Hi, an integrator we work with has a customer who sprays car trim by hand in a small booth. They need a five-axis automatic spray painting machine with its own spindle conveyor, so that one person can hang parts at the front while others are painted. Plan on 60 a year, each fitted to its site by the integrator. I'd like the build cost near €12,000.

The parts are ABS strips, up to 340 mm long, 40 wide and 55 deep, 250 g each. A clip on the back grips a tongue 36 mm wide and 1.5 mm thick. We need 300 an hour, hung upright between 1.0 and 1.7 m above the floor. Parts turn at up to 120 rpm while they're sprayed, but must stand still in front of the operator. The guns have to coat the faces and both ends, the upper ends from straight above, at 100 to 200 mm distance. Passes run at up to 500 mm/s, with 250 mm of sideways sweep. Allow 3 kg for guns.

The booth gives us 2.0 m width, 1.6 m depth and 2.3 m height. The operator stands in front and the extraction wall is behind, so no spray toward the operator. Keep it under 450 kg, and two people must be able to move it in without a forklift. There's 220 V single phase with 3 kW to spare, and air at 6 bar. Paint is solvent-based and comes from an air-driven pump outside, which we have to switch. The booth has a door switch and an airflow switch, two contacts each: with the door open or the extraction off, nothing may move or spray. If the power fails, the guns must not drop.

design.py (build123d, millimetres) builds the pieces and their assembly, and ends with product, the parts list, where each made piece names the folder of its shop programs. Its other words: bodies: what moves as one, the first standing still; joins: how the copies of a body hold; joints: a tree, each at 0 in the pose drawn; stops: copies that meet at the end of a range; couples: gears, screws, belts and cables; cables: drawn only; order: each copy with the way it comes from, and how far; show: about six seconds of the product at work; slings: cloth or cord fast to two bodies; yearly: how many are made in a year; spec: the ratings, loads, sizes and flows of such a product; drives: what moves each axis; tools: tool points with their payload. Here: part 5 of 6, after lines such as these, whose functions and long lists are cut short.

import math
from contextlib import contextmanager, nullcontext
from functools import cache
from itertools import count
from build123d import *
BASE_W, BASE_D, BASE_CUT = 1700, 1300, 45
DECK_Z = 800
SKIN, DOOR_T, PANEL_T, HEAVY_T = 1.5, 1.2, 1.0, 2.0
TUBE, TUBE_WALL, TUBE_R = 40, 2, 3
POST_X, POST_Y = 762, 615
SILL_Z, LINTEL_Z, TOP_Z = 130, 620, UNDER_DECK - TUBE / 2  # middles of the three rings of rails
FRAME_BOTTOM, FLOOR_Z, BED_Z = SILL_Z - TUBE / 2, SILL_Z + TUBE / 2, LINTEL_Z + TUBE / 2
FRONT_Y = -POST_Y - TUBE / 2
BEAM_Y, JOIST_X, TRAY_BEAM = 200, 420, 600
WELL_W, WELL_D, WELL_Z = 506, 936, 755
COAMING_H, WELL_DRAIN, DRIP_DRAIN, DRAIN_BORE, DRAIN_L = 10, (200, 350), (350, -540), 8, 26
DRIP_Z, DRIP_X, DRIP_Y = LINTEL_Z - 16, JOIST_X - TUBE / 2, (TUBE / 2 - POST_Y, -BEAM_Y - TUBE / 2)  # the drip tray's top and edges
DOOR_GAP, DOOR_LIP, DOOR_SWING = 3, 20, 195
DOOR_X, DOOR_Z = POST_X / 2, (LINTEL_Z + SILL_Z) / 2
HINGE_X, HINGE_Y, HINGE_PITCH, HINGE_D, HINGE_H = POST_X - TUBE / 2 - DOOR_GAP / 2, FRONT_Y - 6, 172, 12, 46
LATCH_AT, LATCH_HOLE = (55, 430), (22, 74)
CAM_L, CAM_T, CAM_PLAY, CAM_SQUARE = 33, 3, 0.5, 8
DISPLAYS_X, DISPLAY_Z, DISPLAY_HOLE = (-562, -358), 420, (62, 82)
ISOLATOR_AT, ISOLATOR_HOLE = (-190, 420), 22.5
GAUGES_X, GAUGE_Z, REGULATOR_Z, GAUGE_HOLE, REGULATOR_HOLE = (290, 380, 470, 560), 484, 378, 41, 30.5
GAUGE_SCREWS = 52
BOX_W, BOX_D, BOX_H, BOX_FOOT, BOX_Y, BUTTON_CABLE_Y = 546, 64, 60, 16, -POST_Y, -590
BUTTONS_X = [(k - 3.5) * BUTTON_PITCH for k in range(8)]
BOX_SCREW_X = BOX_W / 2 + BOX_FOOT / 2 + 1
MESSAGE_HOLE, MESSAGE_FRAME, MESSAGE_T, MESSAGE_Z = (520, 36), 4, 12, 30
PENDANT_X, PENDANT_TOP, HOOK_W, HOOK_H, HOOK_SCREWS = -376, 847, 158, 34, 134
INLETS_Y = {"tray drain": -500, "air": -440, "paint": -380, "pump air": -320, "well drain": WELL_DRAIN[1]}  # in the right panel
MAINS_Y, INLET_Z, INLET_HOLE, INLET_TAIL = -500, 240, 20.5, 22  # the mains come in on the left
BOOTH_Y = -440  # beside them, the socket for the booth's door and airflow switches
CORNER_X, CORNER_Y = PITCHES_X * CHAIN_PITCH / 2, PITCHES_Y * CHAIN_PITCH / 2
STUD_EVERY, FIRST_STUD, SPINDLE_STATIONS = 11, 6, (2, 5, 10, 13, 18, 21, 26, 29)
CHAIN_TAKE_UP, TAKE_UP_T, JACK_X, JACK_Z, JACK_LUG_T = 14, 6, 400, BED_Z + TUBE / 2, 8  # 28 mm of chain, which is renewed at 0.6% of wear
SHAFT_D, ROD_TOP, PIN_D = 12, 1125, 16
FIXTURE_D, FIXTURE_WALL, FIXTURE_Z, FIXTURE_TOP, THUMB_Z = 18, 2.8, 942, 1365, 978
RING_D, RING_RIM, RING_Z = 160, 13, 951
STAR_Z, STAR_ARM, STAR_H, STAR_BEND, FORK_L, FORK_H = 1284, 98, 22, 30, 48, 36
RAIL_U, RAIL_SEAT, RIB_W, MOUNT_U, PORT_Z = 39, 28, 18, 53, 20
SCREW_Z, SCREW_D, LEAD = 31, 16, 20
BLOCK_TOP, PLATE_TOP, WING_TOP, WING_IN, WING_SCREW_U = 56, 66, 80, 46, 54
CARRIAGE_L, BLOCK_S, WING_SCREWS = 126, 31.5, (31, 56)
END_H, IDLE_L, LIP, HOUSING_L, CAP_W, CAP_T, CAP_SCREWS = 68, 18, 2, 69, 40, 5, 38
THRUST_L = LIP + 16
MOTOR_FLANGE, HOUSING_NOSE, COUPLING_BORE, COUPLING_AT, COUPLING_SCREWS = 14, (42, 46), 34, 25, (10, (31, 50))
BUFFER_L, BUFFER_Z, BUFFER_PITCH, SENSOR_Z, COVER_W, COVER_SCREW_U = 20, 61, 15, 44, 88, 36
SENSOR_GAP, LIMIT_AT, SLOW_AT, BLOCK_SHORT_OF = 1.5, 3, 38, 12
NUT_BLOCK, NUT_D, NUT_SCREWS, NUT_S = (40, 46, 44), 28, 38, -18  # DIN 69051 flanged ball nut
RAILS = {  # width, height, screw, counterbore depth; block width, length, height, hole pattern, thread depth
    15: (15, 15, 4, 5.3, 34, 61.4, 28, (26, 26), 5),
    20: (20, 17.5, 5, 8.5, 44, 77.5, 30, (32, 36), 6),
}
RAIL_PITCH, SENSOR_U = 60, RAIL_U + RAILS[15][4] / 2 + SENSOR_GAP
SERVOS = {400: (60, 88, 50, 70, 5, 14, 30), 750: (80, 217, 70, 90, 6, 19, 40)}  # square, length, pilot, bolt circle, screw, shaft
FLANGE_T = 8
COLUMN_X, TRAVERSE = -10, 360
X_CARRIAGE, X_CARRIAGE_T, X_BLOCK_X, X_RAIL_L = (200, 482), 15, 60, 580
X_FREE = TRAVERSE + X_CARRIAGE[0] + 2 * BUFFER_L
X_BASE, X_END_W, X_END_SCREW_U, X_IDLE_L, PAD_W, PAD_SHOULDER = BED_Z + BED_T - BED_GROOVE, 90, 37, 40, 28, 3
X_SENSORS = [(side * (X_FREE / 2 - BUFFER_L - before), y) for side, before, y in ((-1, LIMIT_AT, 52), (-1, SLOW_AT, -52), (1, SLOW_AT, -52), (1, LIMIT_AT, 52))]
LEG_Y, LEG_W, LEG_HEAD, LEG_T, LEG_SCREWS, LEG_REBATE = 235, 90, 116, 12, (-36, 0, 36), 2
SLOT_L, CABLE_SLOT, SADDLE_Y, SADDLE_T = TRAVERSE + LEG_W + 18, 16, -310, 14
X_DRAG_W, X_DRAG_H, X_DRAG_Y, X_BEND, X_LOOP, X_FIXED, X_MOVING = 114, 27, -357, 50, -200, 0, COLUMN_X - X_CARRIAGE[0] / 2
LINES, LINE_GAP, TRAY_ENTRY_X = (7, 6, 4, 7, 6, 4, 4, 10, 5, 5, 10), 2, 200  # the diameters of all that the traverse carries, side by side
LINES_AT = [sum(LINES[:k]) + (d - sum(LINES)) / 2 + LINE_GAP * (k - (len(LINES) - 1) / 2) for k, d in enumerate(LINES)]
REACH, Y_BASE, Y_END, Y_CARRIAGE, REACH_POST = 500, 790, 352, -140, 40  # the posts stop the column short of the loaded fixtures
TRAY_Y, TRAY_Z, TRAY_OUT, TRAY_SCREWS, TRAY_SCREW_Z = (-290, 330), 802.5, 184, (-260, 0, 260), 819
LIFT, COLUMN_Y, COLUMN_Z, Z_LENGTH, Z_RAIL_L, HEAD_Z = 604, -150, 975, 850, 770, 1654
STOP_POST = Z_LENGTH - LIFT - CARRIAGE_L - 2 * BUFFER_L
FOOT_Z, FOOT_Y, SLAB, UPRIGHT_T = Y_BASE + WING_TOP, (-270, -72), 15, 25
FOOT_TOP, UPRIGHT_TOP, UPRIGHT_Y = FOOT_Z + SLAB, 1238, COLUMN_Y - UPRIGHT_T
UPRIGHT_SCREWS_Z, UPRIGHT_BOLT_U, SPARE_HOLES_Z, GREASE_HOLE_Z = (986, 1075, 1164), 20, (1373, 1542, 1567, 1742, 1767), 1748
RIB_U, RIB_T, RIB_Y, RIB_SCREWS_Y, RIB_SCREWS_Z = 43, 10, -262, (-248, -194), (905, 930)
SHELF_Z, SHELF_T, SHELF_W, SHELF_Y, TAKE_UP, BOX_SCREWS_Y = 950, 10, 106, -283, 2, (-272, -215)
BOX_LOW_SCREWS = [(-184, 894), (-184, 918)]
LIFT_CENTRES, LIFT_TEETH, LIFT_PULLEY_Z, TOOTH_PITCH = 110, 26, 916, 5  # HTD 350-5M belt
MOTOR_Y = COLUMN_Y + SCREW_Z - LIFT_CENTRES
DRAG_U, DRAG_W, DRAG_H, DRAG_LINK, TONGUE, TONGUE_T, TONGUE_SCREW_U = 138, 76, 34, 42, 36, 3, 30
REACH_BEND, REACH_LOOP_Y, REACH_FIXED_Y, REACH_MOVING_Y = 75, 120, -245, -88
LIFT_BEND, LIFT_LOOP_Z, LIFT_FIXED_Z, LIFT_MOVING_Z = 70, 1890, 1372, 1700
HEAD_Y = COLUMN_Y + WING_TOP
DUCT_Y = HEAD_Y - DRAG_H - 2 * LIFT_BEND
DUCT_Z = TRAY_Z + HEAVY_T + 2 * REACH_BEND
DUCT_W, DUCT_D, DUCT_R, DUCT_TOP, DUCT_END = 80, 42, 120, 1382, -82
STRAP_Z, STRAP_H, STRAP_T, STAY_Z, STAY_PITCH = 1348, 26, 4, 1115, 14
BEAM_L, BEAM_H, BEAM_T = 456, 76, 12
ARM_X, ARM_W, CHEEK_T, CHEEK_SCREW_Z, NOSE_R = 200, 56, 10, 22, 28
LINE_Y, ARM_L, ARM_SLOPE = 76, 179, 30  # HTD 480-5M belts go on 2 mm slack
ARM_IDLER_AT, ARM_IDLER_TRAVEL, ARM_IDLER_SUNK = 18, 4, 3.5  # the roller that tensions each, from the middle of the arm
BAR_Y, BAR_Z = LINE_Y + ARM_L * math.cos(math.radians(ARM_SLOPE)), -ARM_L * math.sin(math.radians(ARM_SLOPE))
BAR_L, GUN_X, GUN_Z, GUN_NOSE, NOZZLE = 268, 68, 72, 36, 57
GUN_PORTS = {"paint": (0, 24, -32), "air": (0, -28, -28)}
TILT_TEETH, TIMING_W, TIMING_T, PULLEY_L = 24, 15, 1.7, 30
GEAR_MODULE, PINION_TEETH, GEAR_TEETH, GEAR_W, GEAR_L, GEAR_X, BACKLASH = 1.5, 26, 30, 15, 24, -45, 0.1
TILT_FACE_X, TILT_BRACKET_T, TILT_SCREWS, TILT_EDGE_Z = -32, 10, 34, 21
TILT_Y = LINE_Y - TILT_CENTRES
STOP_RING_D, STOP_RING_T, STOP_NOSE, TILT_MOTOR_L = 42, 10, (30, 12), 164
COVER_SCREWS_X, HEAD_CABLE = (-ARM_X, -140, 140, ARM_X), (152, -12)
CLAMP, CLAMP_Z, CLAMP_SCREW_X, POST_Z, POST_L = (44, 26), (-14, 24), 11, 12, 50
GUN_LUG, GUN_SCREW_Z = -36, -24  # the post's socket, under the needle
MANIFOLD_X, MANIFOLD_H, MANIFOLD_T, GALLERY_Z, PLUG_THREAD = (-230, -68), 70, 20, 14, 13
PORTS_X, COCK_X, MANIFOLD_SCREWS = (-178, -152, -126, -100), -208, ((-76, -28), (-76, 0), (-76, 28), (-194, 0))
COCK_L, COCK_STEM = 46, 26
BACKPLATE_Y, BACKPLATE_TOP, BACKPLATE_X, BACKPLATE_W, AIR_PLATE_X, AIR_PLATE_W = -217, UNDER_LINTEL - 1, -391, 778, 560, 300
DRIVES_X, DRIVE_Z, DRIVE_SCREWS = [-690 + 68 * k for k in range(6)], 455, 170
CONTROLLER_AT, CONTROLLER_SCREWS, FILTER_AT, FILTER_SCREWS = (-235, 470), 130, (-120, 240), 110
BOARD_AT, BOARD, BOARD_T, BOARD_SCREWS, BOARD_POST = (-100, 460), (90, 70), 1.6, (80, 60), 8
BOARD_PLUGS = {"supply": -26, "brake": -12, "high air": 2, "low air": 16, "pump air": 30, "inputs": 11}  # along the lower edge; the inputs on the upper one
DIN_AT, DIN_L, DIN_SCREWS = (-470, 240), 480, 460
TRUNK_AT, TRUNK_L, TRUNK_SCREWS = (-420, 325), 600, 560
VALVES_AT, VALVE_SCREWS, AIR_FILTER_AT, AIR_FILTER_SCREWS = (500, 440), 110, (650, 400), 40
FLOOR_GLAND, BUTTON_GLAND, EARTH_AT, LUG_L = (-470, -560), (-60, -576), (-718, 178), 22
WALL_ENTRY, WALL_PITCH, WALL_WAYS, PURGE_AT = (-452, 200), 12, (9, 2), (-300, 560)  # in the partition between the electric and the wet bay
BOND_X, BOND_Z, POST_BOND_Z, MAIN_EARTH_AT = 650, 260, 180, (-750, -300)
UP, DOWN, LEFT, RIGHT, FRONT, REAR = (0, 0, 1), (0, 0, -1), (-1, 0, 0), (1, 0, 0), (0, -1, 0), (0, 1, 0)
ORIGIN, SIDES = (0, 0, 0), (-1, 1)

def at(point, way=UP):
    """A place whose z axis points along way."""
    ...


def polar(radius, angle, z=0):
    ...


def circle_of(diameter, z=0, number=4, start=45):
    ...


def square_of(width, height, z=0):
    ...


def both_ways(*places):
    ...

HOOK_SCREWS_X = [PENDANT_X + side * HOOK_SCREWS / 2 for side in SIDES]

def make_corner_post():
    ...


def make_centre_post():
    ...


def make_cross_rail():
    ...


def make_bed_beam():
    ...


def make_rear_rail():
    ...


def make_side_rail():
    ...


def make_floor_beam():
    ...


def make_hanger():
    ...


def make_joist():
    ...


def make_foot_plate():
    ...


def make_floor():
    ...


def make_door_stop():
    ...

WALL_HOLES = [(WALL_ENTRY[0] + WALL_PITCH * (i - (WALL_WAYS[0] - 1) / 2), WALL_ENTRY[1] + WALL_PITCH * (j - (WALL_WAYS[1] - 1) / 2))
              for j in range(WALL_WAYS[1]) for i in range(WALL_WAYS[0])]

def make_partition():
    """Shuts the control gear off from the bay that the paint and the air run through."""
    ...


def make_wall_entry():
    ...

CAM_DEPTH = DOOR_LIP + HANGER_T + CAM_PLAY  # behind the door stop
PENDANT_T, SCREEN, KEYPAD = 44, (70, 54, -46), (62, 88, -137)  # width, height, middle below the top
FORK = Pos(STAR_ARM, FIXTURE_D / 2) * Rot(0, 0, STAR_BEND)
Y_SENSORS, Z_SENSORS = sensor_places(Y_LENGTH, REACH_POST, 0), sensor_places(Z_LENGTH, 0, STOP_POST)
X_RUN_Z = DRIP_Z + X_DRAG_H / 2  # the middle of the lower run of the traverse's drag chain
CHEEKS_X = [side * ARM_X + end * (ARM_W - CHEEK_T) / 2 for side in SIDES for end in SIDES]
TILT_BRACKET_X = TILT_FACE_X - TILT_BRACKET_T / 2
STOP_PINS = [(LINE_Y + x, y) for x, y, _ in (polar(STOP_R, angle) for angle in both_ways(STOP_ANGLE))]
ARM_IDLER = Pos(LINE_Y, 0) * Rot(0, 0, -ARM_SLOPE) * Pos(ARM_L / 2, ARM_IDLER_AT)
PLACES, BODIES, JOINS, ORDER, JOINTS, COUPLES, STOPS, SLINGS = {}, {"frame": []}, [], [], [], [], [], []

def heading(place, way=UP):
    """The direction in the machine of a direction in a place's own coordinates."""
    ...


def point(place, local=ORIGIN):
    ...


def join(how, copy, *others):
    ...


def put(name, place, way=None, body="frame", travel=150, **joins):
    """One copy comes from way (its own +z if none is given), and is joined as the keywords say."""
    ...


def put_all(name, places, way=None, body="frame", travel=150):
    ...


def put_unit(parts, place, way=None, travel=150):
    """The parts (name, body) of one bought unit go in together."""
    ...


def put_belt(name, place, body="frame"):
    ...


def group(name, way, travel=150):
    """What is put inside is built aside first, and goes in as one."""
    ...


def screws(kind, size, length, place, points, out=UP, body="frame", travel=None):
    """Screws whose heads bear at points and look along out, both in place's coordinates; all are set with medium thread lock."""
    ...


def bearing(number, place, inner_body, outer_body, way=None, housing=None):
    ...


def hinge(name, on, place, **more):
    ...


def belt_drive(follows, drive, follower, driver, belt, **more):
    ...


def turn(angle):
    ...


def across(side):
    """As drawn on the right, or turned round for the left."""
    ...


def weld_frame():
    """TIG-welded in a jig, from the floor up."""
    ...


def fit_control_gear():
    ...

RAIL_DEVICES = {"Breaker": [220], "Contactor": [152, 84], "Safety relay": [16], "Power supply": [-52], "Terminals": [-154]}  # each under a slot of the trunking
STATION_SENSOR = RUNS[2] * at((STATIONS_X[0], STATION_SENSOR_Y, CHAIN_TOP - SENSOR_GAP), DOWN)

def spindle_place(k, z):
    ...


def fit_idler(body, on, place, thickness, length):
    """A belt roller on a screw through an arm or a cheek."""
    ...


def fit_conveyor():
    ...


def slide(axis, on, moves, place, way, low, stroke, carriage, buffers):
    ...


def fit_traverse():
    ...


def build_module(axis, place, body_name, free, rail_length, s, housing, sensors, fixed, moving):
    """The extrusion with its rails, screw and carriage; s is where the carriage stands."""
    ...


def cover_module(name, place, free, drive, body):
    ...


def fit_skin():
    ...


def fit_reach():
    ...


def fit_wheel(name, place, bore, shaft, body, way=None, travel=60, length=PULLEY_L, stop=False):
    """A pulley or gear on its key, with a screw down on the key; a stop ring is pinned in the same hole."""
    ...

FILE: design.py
def fit_column():
    middle, foot = Pos(COLUMN_X, 0), Pos(COLUMN_X, 0, FOOT_TOP)
    place, s = Pos(COLUMN_X, COLUMN_Y, COLUMN_Z) * Rot(-90, 0, 0), COLUMN_Z - HEAD_Z
    with group("column foot", UP, 300):
        put("Column foot", middle * Pos(0, 0, FOOT_Z), body="column")
        put("Upright", foot * Pos(0, UPRIGHT_Y), body="column")
        screws("Cap", 8, 25, middle, [(u, COLUMN_Y - UPRIGHT_T / 2, FOOT_Z + 8.5) for u in both_ways(UPRIGHT_BOLT_U)], DOWN, "column")
        put_all("Foot rib", [foot * Pos(u, 0) for u in both_ways(RIB_U)], body="column", travel=400)
        screws("Cap", 5, 20, middle, [(u, y, FOOT_Z + 5.5) for u in both_ways(RIB_U) for y in RIB_SCREWS_Y], DOWN, "column")
        screws("Cap", 5, 30, middle, [(u, COLUMN_Y - 5.5, z) for u in both_ways(RIB_U) for z in RIB_SCREWS_Z], REAR, "column")
    screws("Cap", 6, 20, middle, [(u, Y_CARRIAGE + y, FOOT_TOP - 6.5) for u in both_ways(WING_SCREW_U) for y in both_ways(WING_SCREWS[1])], body="column")
    put("Motor shelf", middle * Pos(0, 0, SHELF_Z), body="column", travel=320)
    screws("Cap", 5, 16, middle, [(u, y, SHELF_Z + SHELF_T - 5.5) for u in both_ways(RIB_U) for y in RIB_SCREWS_Y], body="column")
    with group("lift module", REAR, 120):
        shaft, _, carriage, buffers = build_module("lift", place, "Column", Z_LENGTH, Z_RAIL_L, s, "Lift thrust block", Z_SENSORS, "column", "head")
        screw_pulley = fit_wheel("Lift screw pulley", middle * Pos(0, COLUMN_Y + SCREW_Z, LIFT_PULLEY_Z), 10, shaft, "lift screw", DOWN)
        cover_module("Column cover", place, Z_LENGTH, THRUST_L, "column")
    screws("Cap", 6, 30, middle, [(u, UPRIGHT_Y + 3, z) for u in both_ways(MOUNT_U) for z in UPRIGHT_SCREWS_Z], FRONT, "column")
    slide("lift", "column", "head", place * Pos(0, s, SCREW_Z), UP, s + STOP_POST + BUFFER_L + CARRIAGE_L / 2, LIFT, carriage, buffers[::-1])
    with group("duct", FRONT, 250):
        front = put("Duct front", middle * Pos(DRAG_U, 0, DUCT_Z), body="column")
        cheeks = [put("Duct side", middle * Pos(DRAG_U + u, 0, DUCT_Z), way, "column", weld=front) for u, way in ((-DUCT_W / 2 - SKIN, LEFT), (DUCT_W / 2, RIGHT))]
        put("Duct strap", middle * Pos(0, 0, STRAP_Z), LEFT, "column", weld=cheeks[0])
        put("Duct stay", middle * Pos(0, 0, STAY_Z), LEFT, "column", weld=cheeks[0])
    screws("Cap", 5, 12, middle, [(u, COLUMN_Y - STRAP_T, STRAP_Z) for u in both_ways(MOUNT_U)], FRONT, "column")
    screws("Cap", 5, 16, middle, [(MOUNT_U, UPRIGHT_Y - STRAP_T, STAY_Z + z) for z in both_ways(STAY_PITCH / 2)], FRONT, "column")
    flange = middle * at((0, MOTOR_Y, SHELF_Z + SHELF_T), DOWN)
    with group("lift motor", UP, 300):
        motor = put_unit([("Lift motor", "column"), ("Lift rotor", "lift rotor")], flange)
        motor_pulley = fit_wheel("Lift motor pulley", middle * Pos(0, MOTOR_Y, LIFT_PULLEY_Z), 19, motor[1], "lift rotor", DOWN)
    screws("Cap", 6, 16, flange, circle_of(SERVOS[750][3], -FLANGE_T), DOWN, "column")
    hinge("lift rotor", "column", flange)
    belt_drive("lift rotor", "lift screw", motor_pulley, screw_pulley, put_belt("Lift belt", middle * Pos(0, MOTOR_Y, LIFT_PULLEY_Z) * turn(90), "column"))
    with group("belt box", FRONT):
        front = put("Belt box front", foot, body="column")
        for side, way in zip(SIDES, (LEFT, RIGHT)):
            sheet = put("Belt box side", foot * Pos(side * (SHELF_W + SKIN) / 2 - SKIN / 2, 0), way, "column", weld=front)
            for y, z in BOX_LOW_SCREWS:
                put("Box spacer", middle * at((side * SHELF_W / 2, y, z), (-side, 0, 0)), body="column", travel=20, weld=sheet)
    for side, way in zip(SIDES, (LEFT, RIGHT)):
        screws("Button", 4, 8, middle, [(side * (SHELF_W / 2 + SKIN), y, SHELF_Z + SHELF_T / 2) for y in BOX_SCREWS_Y], way, "column")
        screws("Button", 4, 16, middle, [(side * (SHELF_W / 2 + SKIN), y, z) for y, z in BOX_LOW_SCREWS], way, "column")
    return motor


HEAD_PLACE = Pos(COLUMN_X, HEAD_Y, HEAD_Z)
GUN_BARS = {-1: "tilt", 1: "right tilt"}


def on_head(x, y=0, z=0, way=RIGHT):
    return HEAD_PLACE * at((x, y, z), way)


def gun_place(side, end):
    return HEAD_PLACE * Pos(side * ARM_X + end * GUN_X, BAR_Y, BAR_Z + GUN_Z)


def fit_arm(side, line_shaft):
    """Two cheeks with a belt between them, threaded on the line shaft from its end."""
    x, out, bar_body, inside = side * ARM_X, (side, 0, 0), GUN_BARS[side], ARM_W / 2 - CHEEK_T
    axes, rollers = (("line shaft", LINE_Y, 0), (bar_body, BAR_Y, BAR_Z)), []

    def fit_cheek(end, travel):
        with group(f"{bar_body} cheek {end + 1}", out, travel):
            copy = put("Left cheek" if end < 0 else "Right cheek", on_head(x - ARM_W / 2 if end < 0 else x + inside), body="head")
            if end > 0:
                for y, z in STOP_PINS:
                    pin = put("Stop pin", on_head(x + ARM_W / 2, y, z, LEFT), body="head", travel=20, press=copy)
                    put("Stop sleeve", on_head(x + inside, y, z, LEFT), body="head", travel=20, press=pin)
            else:
                rollers.append(fit_idler(f"{bar_body} idler", "head", on_head(x - inside) * ARM_IDLER, CHEEK_T - ARM_IDLER_SUNK, 16))
            return [bearing(6001, on_head(x + end * inside, y, z, (end, 0, 0)), body, "head", (-end, 0, 0), copy) for body, y, z in axes]

    def fit_spacers(end):
        for body, y, z in axes:
            put("Arm spacer", on_head(x + end * PULLEY_L / 2, y, z, (end, 0, 0)), out, body, 200)

    inner = fit_cheek(-side, 100)
    bar = put("Gun bar", on_head(x - BAR_L / 2, BAR_Y, BAR_Z), out, bar_body, BAR_L)
    fit_spacers(-side)
    pulleys = [fit_wheel(name, on_head(x - PULLEY_L / 2, y, z), SHAFT_D, shaft, body, out, 200, stop=shaft == line_shaft)
               for name, (body, y, z), shaft in zip(("Tilt pulley", "Bar pulley"), axes, (line_shaft, bar))]
    belt = put_belt("Arm belt", on_head(x - PULLEY_L / 2, LINE_Y) * turn(-ARM_SLOPE), "head")
    fit_spacers(side)
    for shaft, *rings in zip((line_shaft, bar), inner, fit_cheek(side, 150)):
        join("press", shaft, *rings)  # a push fit by hand: each inner ring is held by its own balls
    hinge(bar_body, "head", on_head(x, BAR_Y, BAR_Z), **({"range": [-90, 90]} if side < 0 else {}))
    if side < 0:
        belt_drive("line shaft", bar_body, *pulleys, belt)
    else:
        belt_drive(bar_body, "line shaft", *pulleys[::-1], belt)
    belt_drive(f"{bar_body} idler", "line shaft", rollers[0], pulleys[0], belt, crossed=True)  # it rolls on the belt's back


def fit_head():
    with group("head", REAR, 200):
        put("Beam plate", HEAD_PLACE, body="head")
        face = on_head(TILT_FACE_X, TILT_Y, 0, LEFT)
        hinge("line shaft", "head", on_head(0, LINE_Y))
        hinge("tilt motor", "head", face)
        with group("arms", REAR):
            line_shaft = put("Line shaft", on_head(-BEAM_L / 2, LINE_Y), body="line shaft")
            with group("tilt drive", RIGHT, 320):
                bracket = put("Tilt bracket", on_head(TILT_FACE_X - TILT_BRACKET_T, TILT_Y), body="head")
                bearing(6001, on_head(TILT_FACE_X, LINE_Y, 0, LEFT), "line shaft", "head", RIGHT, bracket)
                motor = put_unit([("Tilt gear motor", "head"), ("Tilt output", "tilt motor")], face, RIGHT)
                screws("Cap", 4, 12, face, circle_of(TILT_SCREWS, TILT_BRACKET_T - 4.5), body="head")
                pinion = fit_wheel("Tilt pinion", on_head(GEAR_X, TILT_Y, 0, LEFT), 10, motor[1], "tilt motor", length=GEAR_L)
            gear = fit_wheel("Tilt gear", on_head(GEAR_X, LINE_Y, 0, LEFT), SHAFT_D, line_shaft, "line shaft", travel=240, length=GEAR_L)
            for side in SIDES:
                fit_arm(side, line_shaft)
        COUPLES.append({"follows": "tilt motor", "drive": "line shaft", "ratio": GEAR_TEETH / PINION_TEETH, "between": [pinion, gear]})
        screws("Cap", 4, 20, HEAD_PLACE, [(TILT_BRACKET_X, 4.5, z) for z in both_ways(TILT_EDGE_Z)], FRONT, "head")
        screws("Cap", 4, 20, HEAD_PLACE, [(x, 4.5, z) for x in CHEEKS_X for z in both_ways(CHEEK_SCREW_Z)], FRONT, "head")
        for side in SIDES:
            put("Arm cover", HEAD_PLACE * Pos(side * ARM_X, 0), (side, 0, 0), "head", 200)
        with group("manifold", FRONT):
            put("Manifold", HEAD_PLACE, body="head")
            for x, way in zip(MANIFOLD_X, (LEFT, RIGHT)):
                put_all("Gallery plug", [on_head(x, -MANIFOLD_T / 2, z, way) for z in both_ways(GALLERY_Z)], body="head", travel=25)
        screws("Cap", 5, 30, HEAD_PLACE, [(x, -MANIFOLD_T, z) for x, z in MANIFOLD_SCREWS], FRONT, "head")
        for side, cock in zip(SIDES, ("air cock", "paint cock")):
            port = on_head(COCK_X, -MANIFOLD_T, side * GALLERY_Z, FRONT) * across(side)
            hinge(cock, "head", port * at((0, 0, COCK_STEM), REAR), range=[0, 90], holds_by=put_unit([("Cock", "head"), ("Cock lever", cock)], port))
        put_all("Hose fitting", [on_head(x, -MANIFOLD_T, z, FRONT) for x in PORTS_X for z in both_ways(GALLERY_Z)], body="head")
    screws("Cap", 6, 20, HEAD_PLACE, [(u, BEAM_T, z) for u in both_ways(WING_SCREW_U) for z in both_ways(WING_SCREWS[0])], REAR, "head")
    with group("beam cover", REAR, 120):
        put("Beam cover", HEAD_PLACE * Rot(0, 180, 0), DOWN, "head", weld=put("Beam cover", HEAD_PLACE, body="head"))
    for side, way in zip(SIDES, (DOWN, UP)):
        screws("Button", 4, 8, HEAD_PLACE, [(x, BEAM_T / 2, side * (BEAM_H / 2 + PANEL_T)) for x in COVER_SCREWS_X], way, "head")
    for side, end, _ in square_of(2, 2):
        body, clamp = GUN_BARS[side], HEAD_PLACE * Pos(side * ARM_X + end * GUN_X, BAR_Y, BAR_Z)
        with group(f"{body} clamp {end + 1:.0f}", (end, 0, 0), 95):
            put("Gun post", clamp * Pos(0, 0, POST_Z), body=body, press=put("Gun clamp", clamp, body=body))
        screws("Cap", 6, 16, clamp, [(x, 0, -SHAFT_D / 2 - 16) for x in both_ways(CLAMP_SCREW_X)], DOWN, body)
        with group(f"{body} gun {end + 1:.0f}", UP, 80):
            put_unit([("Spray gun", body), ("Air cap", body)], gun_place(side, end), UP, 80)
            screws("Set", 6, 10, gun_place(side, end), [(-SHAFT_D / 2 - 10, 0, GUN_SCREW_Z)], LEFT, body)
    return motor


def fit_drag_chains():
    middle, tongue = Pos(COLUMN_X + DRAG_U, 0), lambda y, z: [(u, y, z) for u in both_ways(TONGUE_SCREW_U)]
    reach = put_belt("Reach drag chain", middle * Pos(0, REACH_LOOP_Y, DUCT_Z + DRAG_H / 2 - REACH_BEND), "traverse")
    screws("Button", 4, 6, middle, tongue(REACH_FIXED_Y - TONGUE / 2, TRAY_Z + HEAVY_T + TONGUE_T), body="traverse")
    screws("Button", 4, 6, middle, tongue(REACH_MOVING_Y - TONGUE / 2, DUCT_Z + TONGUE_T), body="column")
    lift = put_belt("Lift drag chain", middle * Pos(0, DUCT_Y + DRAG_H / 2 + LIFT_BEND, LIFT_LOOP_Z) * Rot(90, 0, 0), "column")
    screws("Button", 4, 6, middle, tongue(DUCT_Y + TONGUE_T, LIFT_FIXED_Z - TONGUE / 2), REAR, "column")
    screws("Button", 4, 12, middle, tongue(HEAD_Y - TONGUE_T, LIFT_MOVING_Z - TONGUE / 2), FRONT, "head")
    SLINGS.extend([[reach, "traverse", "column"], [lift, "column", "head"]])


def fit_doors(posts, door_stops):
    for side, hand in zip(SIDES, ("Left", "Right")):
        body, face = f"{hand.lower()} door", lambda x, z, depth=0: at((x, FRONT_Y + depth, z), FRONT)
        with group(body, FRONT, 200):
            sheet = put(f"{hand} door", face(side * DOOR_X, DOOR_Z), body=body)
            for k in (-1, 0, 1):
                pin, eye = put_unit([(f"{hand} hinge pin", "frame"), (f"{hand} hinge eye", body)], Pos(side * HINGE_X, HINGE_Y, DOOR_Z + k * HINGE_PITCH), FRONT)
                join("weld", eye, sheet)
                join("weld", pin, posts[side, -1])
            latch, spindle = f"{hand.lower()} latch", face(side * LATCH_AT[0], LATCH_AT[1])
            latch_case, _, handle = put_unit([("Door latch", body), ("Latch button", body), ("Latch handle", latch)], spindle)
            join("snap", latch_case, sheet)
            put("Weld stud", at((side * BOND_X, FRONT_Y + DOOR_T, BOND_Z), REAR) * across(side), body=body, travel=30, weld=sheet)
            if side < 0:
                for x in DISPLAYS_X:
                    join("snap", put_unit([("Speed display", body), ("Display window", body)], face(x, DISPLAY_Z))[0], sheet)
                put_unit([("Isolator", body), ("Isolator knob", body)], face(*ISOLATOR_AT))
                put("Button nut", face(*ISOLATOR_AT, DOOR_T + 6), REAR, body)
            else:
                for x in GAUGES_X:
                    gauge = face(x, GAUGE_Z)
                    case, dial, needle = put_unit([(name, body) for name in ("Gauge", "Gauge dial", "Gauge needle")], gauge, FRONT, 60)
                    join("press", dial, case, needle)
                    screws("Button", 3, 6, gauge, circle_of(GAUGE_SCREWS, 1.5, 3, 90), body=body)
                    put_all("Nut M3", [gauge * Pos(p) for p in circle_of(GAUGE_SCREWS, -DOOR_T - 2.4, 3, 90)], REAR, body, 60)
                put_all("Regulator", [face(x, REGULATOR_Z) for x in GAUGES_X], REAR, body)
                put_all("Regulator nut", [face(x, REGULATOR_Z) for x in GAUGES_X], body=body)
        cam = put("Latch cam", spindle * Pos(0, 0, -CAM_DEPTH - CAM_T) * across(side), REAR, latch, 60)
        screws("Button", 6, 8, spindle, [(0, 0, -CAM_DEPTH - CAM_T)], DOWN, latch, 60)
        hinge(body, "frame", at((side * HINGE_X, HINGE_Y, DOOR_Z), (0, 0, side)), range=[0, DOOR_SWING], after={latch: 90}, holds_by=[cam, door_stops[side]], lifts_off=True)
        hinge(latch, body, spindle * at(ORIGIN, (0, 0, side)), range=[0, 90], holds_by=[latch_case, handle])
        STOPS.append({"joint": body, "at": 0, "between": [sheet, door_stops[side]]})


def fit_controls():
    top = lambda x: Pos(x, BOX_Y, DECK_Z + BOX_H)
    with group("button box", UP):
        box = put("Button box", top(0))
        for side in SIDES:
            put("Button box end", Pos(side * BOX_W / 2, BOX_Y, DECK_Z) * across(side), (side, 0, 0), weld=box)
        for x, parts in zip(BUTTONS_X, [("Start button", "Start cap"), ("Stop button", "Stop cap")] + [("Selector", "Selector knob")] * 6):
            put_unit([(name, "frame") for name in parts], top(x) * turn(-25))
        window = at((0, BOX_Y - BOX_D / 2, DECK_Z + MESSAGE_Z), FRONT)
        join("snap", put_unit([("Message display", "frame"), ("Message window", "frame")], window, travel=30)[0], box)
        put_all("Button nut", [top(x) * Pos(0, 0, -SKIN - 6) for x in BUTTONS_X], DOWN)
    hook = put("Pendant hook", Pos(PENDANT_X, -BASE_D / 2, DECK_Z))
    screws("Button", 4, 12, Pos(0, -POST_Y, DECK_Z + SKIN), [(x, 0, 0) for x in both_ways(BOX_SCREW_X) + HOOK_SCREWS_X])
    parts = put_unit([(name, "frame") for name in ("Pendant", "Pendant screen", "Pendant keypad", "Pendant plug")], at((PENDANT_X, -BASE_D / 2, PENDANT_TOP), FRONT), UP)
    join("clamp", parts[0], hook)


def fit_fixtures():
    for k in range(len(SPINDLE_STATIONS)):
        body, star = f"spindle {k + 1}", [spindle_place(k, STAR_Z) * turn(90 * n) for n in range(4)]
        with group(f"fixture {k + 1}", UP, 250):
            tube = put("Fixture tube", spindle_place(k, FIXTURE_Z), body=body)
            put("Fixture ring", spindle_place(k, RING_Z), DOWN, body, weld=tube)
            put("Weld nut", spindle_place(k, THUMB_Z) * at((FIXTURE_D / 2, 0, 0), RIGHT), body=body, travel=20, weld=tube)
            put("Tube plug", spindle_place(k, FIXTURE_TOP), body=body, travel=20, press=tube)
            arms = [put("Fixture arm", place, heading(place, REAR), body, weld=tube) for place in star]
        screws("Cap", 5, 16, spindle_place(k, THUMB_Z), [(SHAFT_D / 2 + 16, 0, 0)], RIGHT, body)
        for place, arm in zip(star, arms if k > 5 else ()):
            put("Workpiece", place * FORK, heading(place * FORK, RIGHT), body, 70, clamp=arm)


POSTS, DOOR_STOPS = weld_frame()
TRAVERSE_MOTOR = fit_traverse()
INDEX_MOTOR, SPIN_MOTOR = fit_conveyor()
fit_control_gear()
fit_doors(POSTS, DOOR_STOPS)
fit_skin()
REACH_MOTOR = fit_reach()
LIFT_MOTOR = fit_column()
TILT_MOTOR = fit_head()
fit_drag_chains()
fit_controls()
fit_fixtures()


# ---------------------------------------------------------------- cables and hoses
#
# The left bay holds the control gear, under the drip tray and behind the partition; paint, air and drains keep to the right bay.
# Supply rails
#   220 V 16 A  inlet, isolator, C20 breaker with 30 mA trip, 20 A filter, two contactors in series, terminals, six drives (2.5 mm2)
#   earth       from the inlet straight to the earth bar (2.5 mm2); from there to the frame, the backplate and each motor; frame to doors
#   24 V 5 A    power supply, fed behind the filter: safety relay, controller, valve board, sensors, buttons, pendant, displays
#   6 bar air   gland, filter, purge nozzle, four regulators with gauges (the valves' pilot air, high spray, low spray, paint pump), valve block
#               the guns take 480 l/min: 4.8 bar at the regulator leave 3 bar at the guns
#   paint       from a pump outside, which the third valve drives: gland, all three drag chains, cock, manifold, guns
#   drains      from the well and from the drip tray to glands in the right panel, and on to a waste can
# Loads and inputs
#   spin, index, traverse, reach motors (400 W, 2.8 A, 9 A peak)  drives 1 to 4, 7 mm motor cable and 6 mm encoder cable each
#   lift motor (750 W, 5.5 A, 17 A peak)                          drive 5, 7 mm motor cable and 6 mm encoder cable
#   tilt motor (100 W, 1.6 A, 5 A peak)                           drive 6, two 5 mm cables; its absolute encoder needs no home sensor
#   lift brake (24 V 0.5 A) and tilt brake (24 V 0.25 A)          valve board output 1; the tilt's is fed by two cores of its motor cable
#   three valves (24 V 3 W)                                       valve board outputs 2 to 4, switched by the controller
#   slow-down and limit sensors, station sensor                   controller inputs, one 4 mm trunk for each axis
#   start button, selectors, pendant, displays                    controller inputs and ports
#   stop button (two NC contacts)                                 safety relay: the controller stops the axes and shuts the guns at once;
#                                                                 0.2 s later the relay opens the drives' torque-off inputs, both contactors
#                                                                 and the valve board's 24 V, so the brakes set. It resets only when the
#                                                                 mirror contacts of both contactors have closed
#   booth socket (poles 1 and 2, 3 and 4)                         one pair in series with each contact of the stop button: the booth's door switch
#                                                                 and airflow switch must both be closed, or nothing moves or sprays

CABLES = []
POWER, SIGNAL, EARTH, AIR, HOSE = "black rubber", "#55595e plastic", "#7fae2c plastic", "#2f6fc0 plastic", "#d9dcdc plastic"


def on(body, *points, radius=None):
    return [(body, Vector(p), radius) for p in points]


def cable(d, finish, course):
    """Lays a cable along corners (body, point, radius); each is rounded as far as its two runs allow."""
    points = [p for _, p, _ in course]
    runs = [b - a for a, b in zip(points, points[1:])]
    ways = [run.normalized() for run in runs]
    spread = [0, *[math.tan(math.radians(a.get_angle(b)) / 2) for a, b in zip(ways, ways[1:])], 0]
    room = [run.length / max(a + b, 1e-6) for run, a, b in zip(runs, spread, spread[1:])]
    stations = [(*course[0][:2], ways[0])]
    for k, (body, p, radius) in enumerate(course[1:-1], 1):
        reach = spread[k] * min(radius or 4 * d, room[k - 1], room[k])
        stations += [(body, p - ways[k - 1] * reach, ways[k - 1]), (body, p + ways[k] * reach, ways[k])]
    stations.append((*course[-1][:2], ways[-1]))
    kept = [s for s, following in zip(stations, stations[1:]) if (following[1] - s[1]).length > 0.5] + stations[-1:]
    CABLES.append({"d": d, "finish": finish, "through": [[body, [round(v, 2) for v in p], [round(v, 4) for v in way]] for body, p, way in kept]})


FACE_Y, LIE_Z, LOOM_Y, LOOM_X = BACKPLATE_Y - HEAVY_T, FLOOR_Z + 7, FRONT_Y + 72, POST_X - 72
RAIL_HALF = {"Breaker": 42, "Contactor": 40, "Safety relay": 49.5, "Power supply": 55, "Terminals": 33}
SOCKET_AT = SERVOS[400][1] - 50  # from a slide motor's flange
LANES, WALL_WAY, INLET_END = count(), iter(WALL_HOLES), INLET_TAIL - POST_X - TUBE / 2 - PANEL_T


def floor_lane():
    """The cables take fourteen lines along the floor in turn."""
    return -404 - 9 * (next(LANES) % 14)


def rail_end(name, end, shift=0, copy=0):
    return (DIN_AT[0] + RAIL_DEVICES[name][copy] + shift, DIN_AT[1] + end * RAIL_HALF[name])


def link(d, finish, start, end, depth, level=TRUNK_AT[1]):
    """Between two terminals (x, z) of the backplate, by way of the trunking or of a loop below."""
    y = FACE_Y - depth
    cable(d, finish, on("frame", (start[0], y, start[1]), (start[0], y, level), (end[0], y, level), (end[0], y, end[1])))


def down_and_along(start, x):
    """Out from the last of the points start, down to the floor and along it to x; a line for the right bay takes its own way through the partition."""
    x0, _, z0 = start[-1]
    if x < 0:
        y = floor_lane()
        return on("frame", *start, (x0, y, z0), (x0, y, LIE_Z), (x, y, LIE_Z))
    y, z = next(WALL_WAY)
    before = [(x0, y, LIE_Z), (-150, y, LIE_Z), (-50, y, z)] if x0 < -220 else [(x0, y, z)]
    behind = [(50, y, z), (150, y, LIE_Z), (x, y, LIE_Z)] if x > 220 else [(x, y, z)]
    return on("frame", *start, (x0, y, z0), *before, *behind)


def from_drive(k, encoder, x):
    return down_and_along([(DRIVES_X[k] + 9, FACE_Y - 147, DRIVE_Z - 50) if encoder else (DRIVES_X[k] - 11, FACE_Y - 152, DRIVE_Z + 12)], x)


def from_controller(way, x):
    """From one way of the controller's lower terminal strip."""
    return down_and_along([(CONTROLLER_AT[0] - 22 + 10 * way, FACE_Y - 54, CONTROLLER_AT[1] - 44)], x)


def board_plug(plug):
    start = (BOARD_AT[0] + BOARD_PLUGS[plug], FACE_Y - BOARD_POST - 6, BOARD_AT[1] - BOARD[1] / 2)
    return [start, (*start[:2], start[2] - 45)]


def from_board(plug, x):
    return down_and_along(board_plug(plug), x)


def rise(course, z):
    return course + on("frame", (course[-1][1].X, course[-1][1].Y, z))


def along_door(side, x, z, depth):
    body = "left door" if side < 0 else "right door"
    return on(body, (side * LOOM_X, LOOM_Y + depth - 40, z), (x, LOOM_Y + depth - 40, z), (x, FRONT_Y + depth, z))


def onto_door(side, course, x, z, depth):
    """From the floor up the hinge side of a door and along it to the back of a device."""
    return rise(course, 260) + along_door(side, x, z, depth)


def from_inlet(name, x):
    y = floor_lane()
    return on("frame", (POST_X + 45, INLETS_Y[name], INLET_Z), (POST_X - 40, INLETS_Y[name], INLET_Z), (POST_X - 110, y, LIE_Z), (x, y, LIE_Z))


def chain_sensors(body, tails, out, along_wall=False):
    """The trunk goes on from one sensor of an axis to the next; a long run lies against the module's wall."""
    for a, b in zip(map(Vector, tails), map(Vector, tails[1:])):
        ahead = (b - a).normalized() * 10
        middle = [a - out + ahead * 8, b - out - ahead * 8] if along_wall and (b - a).length > 200 else []
        cable(3, SIGNAL, on(body, a, a + out + ahead, *middle, b + out - ahead, b))

def wire_supply():
    below, filter_top, filter_foot = LIE_Z + 5, FILTER_AT[1] + FILTER_SCREWS / 2 - 8, FILTER_AT[1] - FILTER_SCREWS / 2 + 8
    breaker_x, breaker_z = rail_end("Breaker", -1)
    slack_x = 40 - LOOM_X  # a bight on the floor lets the door open fully
    cable(10, POWER, onto_door(-1, on("frame", (INLET_END, MAINS_Y, INLET_Z), (slack_x, MAINS_Y, INLET_Z), (slack_x, MAINS_Y, LIE_Z), (-LOOM_X, LOOM_Y, LIE_Z)),
                               ISOLATOR_AT[0], ISOLATOR_AT[1] + 5, 52))
    y = floor_lane()
    cable(10, POWER, onto_door(-1, on("frame", (breaker_x, FACE_Y - 30, breaker_z), (breaker_x, FACE_Y - 30, LIE_Z), (breaker_x, y, LIE_Z), (-LOOM_X, y, LIE_Z)),
                               ISOLATOR_AT[0], ISOLATOR_AT[1] - 5, 52))
    link(6, POWER, rail_end("Breaker", 1), (FILTER_AT[0] - 25, filter_top), 30)
    link(6, POWER, (FILTER_AT[0] - 15, filter_foot), rail_end("Contactor", -1), 20, below)
    link(5, POWER, (FILTER_AT[0] + 15, filter_foot), rail_end("Power supply", -1), 10, below)
    link(6, POWER, rail_end("Contactor", 1), rail_end("Contactor", 1, copy=1), 28)
    link(6, POWER, rail_end("Contactor", -1, copy=1), rail_end("Terminals", -1, 34), 28, below)
    for k, x in enumerate(DRIVES_X):
        (slot_x, top), y, plug = rail_end("Terminals", 1, (-34, 34, 0)[k % 3]), FACE_Y - 14 - 7 * (k // 3), (x - 11, FACE_Y - 146)
        cable(5, POWER, on("frame", (slot_x, y, top), (slot_x, y, TRUNK_AT[1]), (plug[0], y, TRUNK_AT[1]), (*plug, TRUNK_AT[1]), (*plug, DRIVE_Z - 70)))
    earth_x, earth_z = rail_end("Terminals", -1, -50)
    cable(4, EARTH, on("frame", (earth_x, FACE_Y - 18, earth_z), (earth_x, FACE_Y - 8.5, EARTH_AT[1]), (EARTH_AT[0] + LUG_L, FACE_Y - 8.5, EARTH_AT[1])))
    lug_z, (stud_x, stud_y) = FLOOR_Z + PANEL_T + 8.5, MAIN_EARTH_AT
    bar_y, inlet_y = FACE_Y - 28, MAINS_Y + 7
    cable(4, EARTH, on("frame", (INLET_END, inlet_y, INLET_Z), (INLET_END + 35, inlet_y, INLET_Z), (earth_x + 20, stud_y, EARTH_AT[1]), (earth_x + 20, bar_y, EARTH_AT[1]), (earth_x + 20, bar_y, earth_z)))
    cable(4, EARTH, on("frame", (earth_x + 10, bar_y, earth_z), (earth_x + 10, bar_y, lug_z), (earth_x + 10, stud_y, lug_z), (stud_x + LUG_L, stud_y, lug_z)))
    for side, door in zip(SIDES, ("left door", "right door")):
        lug_x, turn_x, lug_y = side * (BOND_X + LUG_L), side * (BOND_X + 65), FRONT_Y + DOOR_T + 8.5
        post_y = TUBE / 2 - POST_Y + 8.5
        cable(4, EARTH, on("frame", (side * (POST_X - LUG_L), post_y, POST_BOND_Z), (turn_x, post_y, POST_BOND_Z), (turn_x, post_y + 36, BOND_Z - 35))
              + on(door, (turn_x, lug_y, BOND_Z), (lug_x, lug_y, BOND_Z)))
    controller_foot, board_top = CONTROLLER_AT[1] - CONTROLLER_SCREWS / 2 + 8, BOARD_AT[1] + BOARD[1] / 2
    link(4, SIGNAL, rail_end("Power supply", 1), rail_end("Safety relay", 1), 34, TRUNK_AT[1] + 8)
    link(4, SIGNAL, rail_end("Power supply", 1), (CONTROLLER_AT[0] - 15, controller_foot), 25, TRUNK_AT[1] + 8)
    for copy, depth in enumerate((50, 60)):  # each contactor's coil and mirror contact
        link(4, SIGNAL, rail_end("Safety relay", -1), rail_end("Contactor", -1, copy=copy), depth, below)
    link(4, SIGNAL, rail_end("Safety relay", 1), (CONTROLLER_AT[0] - 49, controller_foot), 25, TRUNK_AT[1] - 8)
    relay_x, relay_z = rail_end("Safety relay", 1)
    y, slot_x, inlet_x = FACE_Y - BOARD_POST - 6, TRUNK_AT[0] + 8 * 34, BOARD_AT[0] + BOARD_PLUGS["supply"]
    cable(4, SIGNAL, on("frame", (relay_x, y, relay_z), (relay_x, y, TRUNK_AT[1]), (slot_x, y, TRUNK_AT[1]), (slot_x, y, 365), (inlet_x, y, 400), (inlet_x, y, board_top - BOARD[1])))
    link(5, SIGNAL, (CONTROLLER_AT[0] + 50, 2 * CONTROLLER_AT[1] - controller_foot), (BOARD_AT[0] + BOARD_PLUGS["inputs"], board_top), BOARD_POST + 6, board_top + 60)
    sockets = [(x + 9, FACE_Y - 147, DRIVE_Z - 16) for x in DRIVES_X] + [(CONTROLLER_AT[0] - 52.5, FACE_Y - 48, CONTROLLER_AT[1])]
    for (x0, y0, z0), (x1, y1, z1) in zip(sockets, sockets[1:]):  # the bus, from drive to drive
        cable(5, SIGNAL, on("frame", (x0, y0, z0 + 5), (x0, y0 - 25, z0 + 5), (x1, y0 - 25, z1 - 5), (x1, y1, z1 - 5)))
    front, torque_off = FACE_Y - 175, [(x + 9, FACE_Y - 147, DRIVE_Z + 22) for x in DRIVES_X]
    for (x0, y, z), (x1, _, _) in zip(torque_off, torque_off[1:]):
        cable(4, SIGNAL, on("frame", (x0, y, z + 5), (x0, y - 20, z + 5), (x1, y - 20, z - 5), (x1, y, z - 5)))
    x, y, z = torque_off[-1]
    cable(4, SIGNAL, on("frame", (relay_x, FACE_Y - 80, relay_z), (relay_x, FACE_Y - 80, TRUNK_AT[1]), (x + 20, front, TRUNK_AT[1]), (x + 20, front, z + 5), (x, front, z + 5), (x, y, z + 5)))
    *_, (brake_x, _, brake_z) = leaving = board_plug("brake")  # the tilt's brake joins its motor cable at the drive's plug
    cable(4, POWER, on("frame", *leaving, (brake_x, front, brake_z), (x - 20, front, brake_z), (x - 20, front, DRIVE_Z + 2), (x - 20, y - 5, DRIVE_Z + 2)))


def wire_controls():
    block_z, buttons_y = DECK_Z + BOX_H - 38, BUTTON_CABLE_Y - 1

    def into_box(k, source, target):
        """Through the drip tray's gland and the apron's grommet."""
        x, y, _ = Vector(BUTTON_GLAND) + Vector(polar(3.2, 180 - 120 * k))
        slot_x = 6 * (k - 1)
        return source(x) + on("frame", (x, y, LIE_Z), (x, y, DRIP_Z + 50), (slot_x, BUTTON_CABLE_Y, TOP_Z - 40), (slot_x, BUTTON_CABLE_Y, block_z),
                              (target, buttons_y, block_z), (target, BOX_Y + 9, block_z))

    relay_x, relay_z = rail_end("Safety relay", -1)
    cable(5, SIGNAL, into_box(0, lambda x: down_and_along([(relay_x, FACE_Y - 70, relay_z), (relay_x, FACE_Y - 70, relay_z - 18)], x), BUTTONS_X[1]))
    cable(4, SIGNAL, into_box(1, lambda x: from_controller(1, x), BUTTONS_X[0]))
    cable(5, SIGNAL, into_box(2, lambda x: from_controller(0, x), BUTTONS_X[-1]))
    for a, b in zip(BUTTONS_X[2:], BUTTONS_X[3:]):
        cable(4, SIGNAL, on("frame", (a + 9.5, BOX_Y, block_z), (b - 9.5, BOX_Y, block_z)))
    cable(4, SIGNAL, on("frame", (BUTTONS_X[2], BOX_Y - 9.5, block_z), (BUTTONS_X[2], BOX_Y - BOX_D / 2 + MESSAGE_T, block_z)))
    plug_y, course = -BASE_D / 2 - PENDANT_T / 2, from_controller(2, FLOOR_GLAND[0] + 90)
    cable(7, POWER, course + on("frame", (FLOOR_GLAND[0] + 40, FLOOR_GLAND[1], 230), (*FLOOR_GLAND, 230), (*FLOOR_GLAND, 50), (FLOOR_GLAND[0], plug_y, 50),
                                (FLOOR_GLAND[0], plug_y, 440), (PENDANT_X, plug_y, 560), (PENDANT_X, plug_y, PENDANT_TOP - 219), radius=60))
    for way, x in enumerate(DISPLAYS_X, 3):
        cable(5, SIGNAL, onto_door(-1, from_controller(way, -LOOM_X), x, DISPLAY_Z - 20, 28))
    x, y, wall_x = relay_x - 7, FACE_Y - 100, INLET_END + 30  # both stop channels go on to the booth socket and back
    cable(5, SIGNAL, on("frame", (x, y, relay_z), (x, y, LIE_Z), (wall_x, y, LIE_Z), (wall_x, BOOTH_Y, LIE_Z), (wall_x, BOOTH_Y, INLET_Z), (INLET_END, BOOTH_Y, INLET_Z)))


def wire_base():
    """The conveyor's motors, the traverse and their sensors."""
    for encoder, d, finish in ((False, 7, POWER), (True, 6, SIGNAL)):
        for k, side in enumerate(SIDES):
            course = from_drive(k, encoder, side * CORNER_X + 30 + 20 * encoder)
            cable(d, finish, rise(course, 400) + on("frame", *[(course[-1][1].X, -CORNER_Y - 150, z) for z in (500, BED_Z - 67)]))
        x, y, z = X_FREE / 2 + HOUSING_L + SOCKET_AT + 14 * encoder, -90 - 10 * encoder, X_BASE + SCREW_Z
        course = from_drive(2, encoder, x - 100)
        cable(d, finish, rise(course, 560) + on("frame", (x - 100, y, 560), (x, y, 560), (x, y, z), (x, -39, z)))
    course, tail = from_controller(5, 100), X_BASE + BLOCK_TOP - SENSOR_GAP - 76
    x, y = X_SENSORS[0]
    cable(4, SIGNAL, course + on("frame", (100, y, LIE_Z), (100, y, 570), (x, y, 570), (x, y, tail)))
    chain_sensors("frame", [(x, y, tail) for x, y in X_SENSORS], (0, 0, -50))
    x, y, z = point(STATION_SENSOR, (0, 0, 76))
    cable(4, SIGNAL, from_controller(6, x) + on("frame", (x, -BEAM_Y, LIE_Z), (x, y + CHAIN_TAKE_UP, LIE_Z), (x, y, z - 60), (x, y, z)))


def pipe_drains():
    for name, (x, y), top in (("well drain", WELL_DRAIN, WELL_Z), ("tray drain", DRIP_DRAIN, DRIP_Z - PANEL_T)):
        outlet = INLETS_Y[name]
        cable(12, HOSE, on("frame", (x, y, top - DRAIN_L), (x, y, INLET_Z + 70), (POST_X - 50, outlet, INLET_Z), (POST_X + 45, outlet, INLET_Z)))


def pipe_grease():
    """Under the traverse carriage, from the distributor to the inner end of each block and to the nut's flange."""
    z, inner, start = X_BASE + BLOCK_TOP - 9, X_BLOCK_X - RAILS[20][5] / 2, X_CARRIAGE[1] / 2
    lay = lambda *corners: cable(4, HOSE, on("traverse", *[(COLUMN_X + x, y, z - drop) for x, y, drop in corners], radius=12))
    for side in SIDES:
        lay((side * 9, start, 0), (side * 9, BEAM_Y, 0), (side * inner, BEAM_Y, 0))
        lay((side * 4.5, start, 0), (side * 4.5, 120, 0), (18 + side * 3, 50, 0), (18 + side * 3, -50, 0), (side * 4.5, -120, 0), (side * 4.5, -BEAM_Y, 0), (side * inner, -BEAM_Y, 0))
    flange = NUT_S - NUT_BLOCK[1] / 2 - 5
    lay((0, start, 0), (0, 150, 0), (flange, 70, 16), (flange, NUT_BLOCK[0] / 2, 16))


def pipe_air():
    """Filter, regulators, gauges and valves."""
    x, z, y = *AIR_FILTER_AT, FACE_Y - 28
    cable(10, AIR, on("frame", (POST_X + 45, INLETS_Y["air"], INLET_Z), (x + 65, INLETS_Y["air"], INLET_Z), (x + 65, y, z - 70), (x + 65, y, z + 10), (x + 25, y, z + 10)))
    cable(6, AIR, on("frame", (x, FACE_Y - 54, z + 10), (x, PURGE_AT[0], z + 10), (x, *PURGE_AT), (PANEL_T / 2 + 16, *PURGE_AT)))
    port_y = FRONT_Y + 28
    cable(10, AIR, on("frame", (x - 25, y, z + 10), (x - 60, y, z + 10), (x - 60, y, LIE_Z), (LOOM_X, LOOM_Y, LIE_Z), (LOOM_X, LOOM_Y, 260))
          + on("right door", (LOOM_X, port_y, REGULATOR_Z), (GAUGES_X[-1] + 33, port_y, REGULATOR_Z)))
    for k, x in enumerate(GAUGES_X):
        cable(4, AIR, on("right door", (x, FRONT_Y + 44, REGULATOR_Z + 12), (x, FRONT_Y + 66, REGULATOR_Z + 12), (x, FRONT_Y + 66, GAUGE_Z), (x, FRONT_Y + 36, GAUGE_Z)))
        if k:
            cable(10, AIR, on("right door", (x - 33, port_y, REGULATOR_Z), (GAUGES_X[k - 1] + 33, port_y, REGULATOR_Z)))
        valve, y = (VALVES_AT[0] + (-48, -28, 0, 28)[k], FACE_Y - 11), floor_lane()
        cable((6, 10, 10, 8)[k], AIR, onto_door(1, on("frame", (*valve, VALVES_AT[1] - 28), (*valve, LIE_Z), (valve[0], y, LIE_Z), (LOOM_X, y, LIE_Z)), x, REGULATOR_Z - 8, 44))
    outlet = (VALVES_AT[0] + VALVE_SCREWS / 2 + 7, FACE_Y - 11, VALVES_AT[1] - 16)
    cable(8, AIR, on("frame", outlet, (outlet[0] + 28, *outlet[1:]), (outlet[0] + 28, outlet[1], INLET_Z), (outlet[0] + 28, INLETS_Y["pump air"], INLET_Z), (POST_X + 45, INLETS_Y["pump air"], INLET_Z)))
    for plug, x in zip(("high air", "low air", "pump air"), (VALVES_AT[0] + u for u in (-28, 0, 28))):
        cable(4, SIGNAL, rise(from_board(plug, x), VALVES_AT[1] + 48) + on("frame", (x, FACE_Y - 54, VALVES_AT[1] + 48)))


def from_valves(x):
    outlet, y = (VALVES_AT[0] - VALVE_SCREWS / 2 - 7, FACE_Y - 11, VALVES_AT[1] - 16), floor_lane()
    return on("frame", outlet, (outlet[0] - 40, *outlet[1:]), (outlet[0] - 40, outlet[1], LIE_Z), (outlet[0] - 40, y, LIE_Z), (x, y, LIE_Z))


REACH_RUN_Z, DUCT_RUN_Z, DUCT_RUN_Y = TRAY_Z + HEAVY_T + DRAG_H / 2, DUCT_Z + DRAG_H / 2, DUCT_Y + DRAG_H / 2
LANE_W = [d + 1.2 for d in LINES[3:]]  # side by side in the reach's and the lift's drag chain


def bow(body, centre, out, side, radius):
    """The corners that carry a cable round a drag chain's bend."""
    return on(body, *[Vector(centre) + (Vector(out) + Vector(side) * k) * radius for k in SIDES], radius=radius)


def onto_traverse(lane, source, x):
    """Up through the drip tray in a swan neck, round the drag chain, through the well's front slot and round the module's end to x."""
    u, y, neck = COLUMN_X + LINES_AT[lane], X_DRAG_Y - LINES_AT[lane], DRIP_Z + 64
    slot_y, turn_y, upper, under = -LEG_Y - LEG_T / 2 - 6, -386 - 7.5 * lane, X_RUN_Z + 2 * X_BEND, Y_BASE - SADDLE_T / 2
    rising = on("frame", (TRAY_ENTRY_X, y, 480), (TRAY_ENTRY_X, y, neck), (TRAY_ENTRY_X - 65, y, neck), (TRAY_ENTRY_X - 115, y, X_RUN_Z), radius=30)
    moving = on("traverse", (u, y, upper), (u, slot_y, upper), (u, slot_y, under), (u, turn_y, under), (u + 30, turn_y, REACH_RUN_Z), (x, turn_y, REACH_RUN_Z), radius=30)
    return rise(source(TRAY_ENTRY_X), 300) + rising + bow("frame", (X_LOOP, y, X_RUN_Z + X_BEND), LEFT, UP, X_BEND) + moving


def onto_column(lane, source):
    x = COLUMN_X + DRAG_U + sum(LANE_W[:lane]) + (LANE_W[lane] - sum(LANE_W)) / 2
    return x, onto_traverse(3 + lane, source, x) + bow("traverse", (x, REACH_LOOP_Y, REACH_RUN_Z + REACH_BEND), REAR, UP, REACH_BEND)


def onto_head(lane, source):
    x, course = onto_column(lane, source)
    duct = on("column", (x, DUCT_RUN_Y, DUCT_RUN_Z), radius=DUCT_R - DRAG_H / 2)
    return x - COLUMN_X, course + duct + bow("column", (x, DUCT_RUN_Y + LIFT_BEND, LIFT_LOOP_Z), UP, REAR, LIFT_BEND)


def on_the_head(*points, radius=None):
    return on("head", *[point(HEAD_PLACE, p) for p in points], radius=radius)


def wire_axes():
    module_side = COLUMN_X + SENSOR_U + 22  # where the sensors' leads leave
    for encoder, d, finish in ((False, 7, POWER), (True, 6, SIGNAL)):
        x, y = COLUMN_X + 71 + 8 * encoder, Y_END + MOTOR_FLANGE + SOCKET_AT + 14 * encoder
        cable(d, finish, onto_traverse(encoder, lambda u: from_drive(3, encoder, u), x) + on("traverse", (x, y, REACH_RUN_Z), (COLUMN_X + 39, y, REACH_RUN_Z)))
        x, course = onto_column(encoder, lambda u: from_drive(4, encoder, u))
        y, z = MOTOR_Y + 5 - 10 * encoder, SHELF_Z + SHELF_T + 154 + 12 * encoder
        cable(d, finish, course + on("column", (x, -135, DUCT_RUN_Z), (x, -135, 1040), (COLUMN_X + 76, y, 1055), (COLUMN_X + 76, y, z), (COLUMN_X + 49, y, z)))
        x, course = onto_head(5 + encoder, lambda u: from_drive(5, encoder, u))
        y, z = TILT_Y - 5 + 10 * encoder, HEAD_CABLE[1]
        cable(5, finish, course + on_the_head((x, -DRAG_H / 2, z), (x, y, z), (TILT_FACE_X + TILT_MOTOR_L, y, z)))
    x, course = onto_column(2, lambda u: from_board("brake", u))  # brake
    z = SHELF_Z + SHELF_T + 152
    cable(4, POWER, course + on("column", (x, -130, DUCT_RUN_Z), (x, -130, 1050), (COLUMN_X + 66, MOTOR_Y - 6, 1068), (COLUMN_X + 66, MOTOR_Y - 6, z), (COLUMN_X + 49, MOTOR_Y - 6, z)))
    trunk, z = module_side + 14, Y_BASE + SENSOR_Z
    tails = [(module_side, Y_END + s, z) for s in sorted(Y_SENSORS)]
    cable(4, SIGNAL, onto_traverse(2, lambda u: from_controller(7, u), trunk) + on("traverse", (trunk, tails[0][1] - 12, z - 4), tails[0]))
    chain_sensors("traverse", tails, (14, 0, 0), True)
    x, course = onto_column(3, lambda u: from_controller(8, u))
    y = COLUMN_Y + SENSOR_Z
    tails = [(module_side, y, COLUMN_Z - s) for s in Z_SENSORS]
    cable(4, SIGNAL, course + on("column", (x, -128, DUCT_RUN_Z), (x, -128, 1020), (trunk, y, 1060), (trunk, y, tails[0][2] - 12), tails[0]))
    chain_sensors("column", tails, (14, 0, 0), True)


HOSE_LOOPS = {  # for each gun: how far to its side the hoses hang, and their corners from the bundle under the manifold
    (-1, -1): (-62, [(-84, 50, -170), (-130, 110, -282), (-300, 170, -282)]),
    (-1, 1): (10, [(-70, 10, -120), (-50, 80, -250), (-60, 210, -260)]),
    (1, -1): (35, [(-70, 50, -80), (0, 120, -190), (150, 200, -215)]),
    (1, 1): (85, [(-70, 40, -70), (130, 80, -80), (370, 170, -290)]),
}


def pipe_guns():
    for medium, lane, z, source in (("paint", 4, GALLERY_Z, lambda u: from_inlet("paint", u)), ("air", 7, -GALLERY_Z, from_valves)):
        x, course = onto_head(lane, source)
        under, out, shift = -66 - z / 2, -MANIFOLD_T - COCK_L - 20, z / 4
        cable(10, HOSE, course + on_the_head((x, -DRAG_H / 2, under), (x - 50, 28, under), (-120, 28, under), (COCK_X - 62, -20, under),
                                             (COCK_X - 66, out - 30, z), (COCK_X, out - 30, z), (COCK_X, -MANIFOLD_T - COCK_L, z)))
        for port, ((side, end), (aside, loop)) in zip(PORTS_X, HOSE_LOOPS.items()):
            start, fitting = -MANIFOLD_T - 16, Vector(point(gun_place(side, end), GUN_PORTS[medium]))
            cable(6, HOSE, on_the_head((port, start, z), (port, start - 32 - z / 2, z), (port / 3 - 68, start - 26 - z / 2, -62 - shift),
                                       *[(u + shift, v + 4 * shift, w - shift) for u, v, w in loop], radius=200)
                  + on(GUN_BARS[side], fitting + (aside, 8 * shift, -70), fitting + (0, 0, -18), fitting, radius=200))


wire_supply()
wire_controls()
wire_base()
pipe_air()
wire_axes()
pipe_guns()
pipe_drains()
pipe_grease()

if __name__ == "__main__":
    assembly = Compound(children=[
        *[place * make_foot_plate() for place in PLACES["Foot plate"]],  # Foot plate
        *[place * make_corner_post() for place in PLACES["Corner post"]],  # Corner post
        *[place * make_cross_rail() for place in PLACES["Cross rail"]],  # Cross rail
        *[place * make_side_rail() for place in PLACES["Side rail"]],  # Side rail
        *[place * make_rear_rail() for place in PLACES["Rear rail"]],  # Rear rail
        *[place * make_floor_beam() for place in PLACES["Floor beam"]],  # Floor beam
        *[place * make_floor() for place in PLACES["Floor"]],  # Floor
        *[place * make_centre_post() for place in PLACES["Centre post"]],  # Centre post
        *[place * make_door_stop() for place in PLACES["Door stop"]],  # Door stop
        *[place * make_partition() for place in PLACES["Partition"]],  # Partition
        *[place * make_wall_entry() for place in PLACES["Wall entry"]],  # Wall entry
        *[place * make_bed_beam() for place in PLACES["Bed beam"]],  # Bed beam
        *[place * make_hanger() for place in PLACES["Hanger"]],  # Hanger
        *[place * make_joist() for place in PLACES["Joist"]],  # Joist
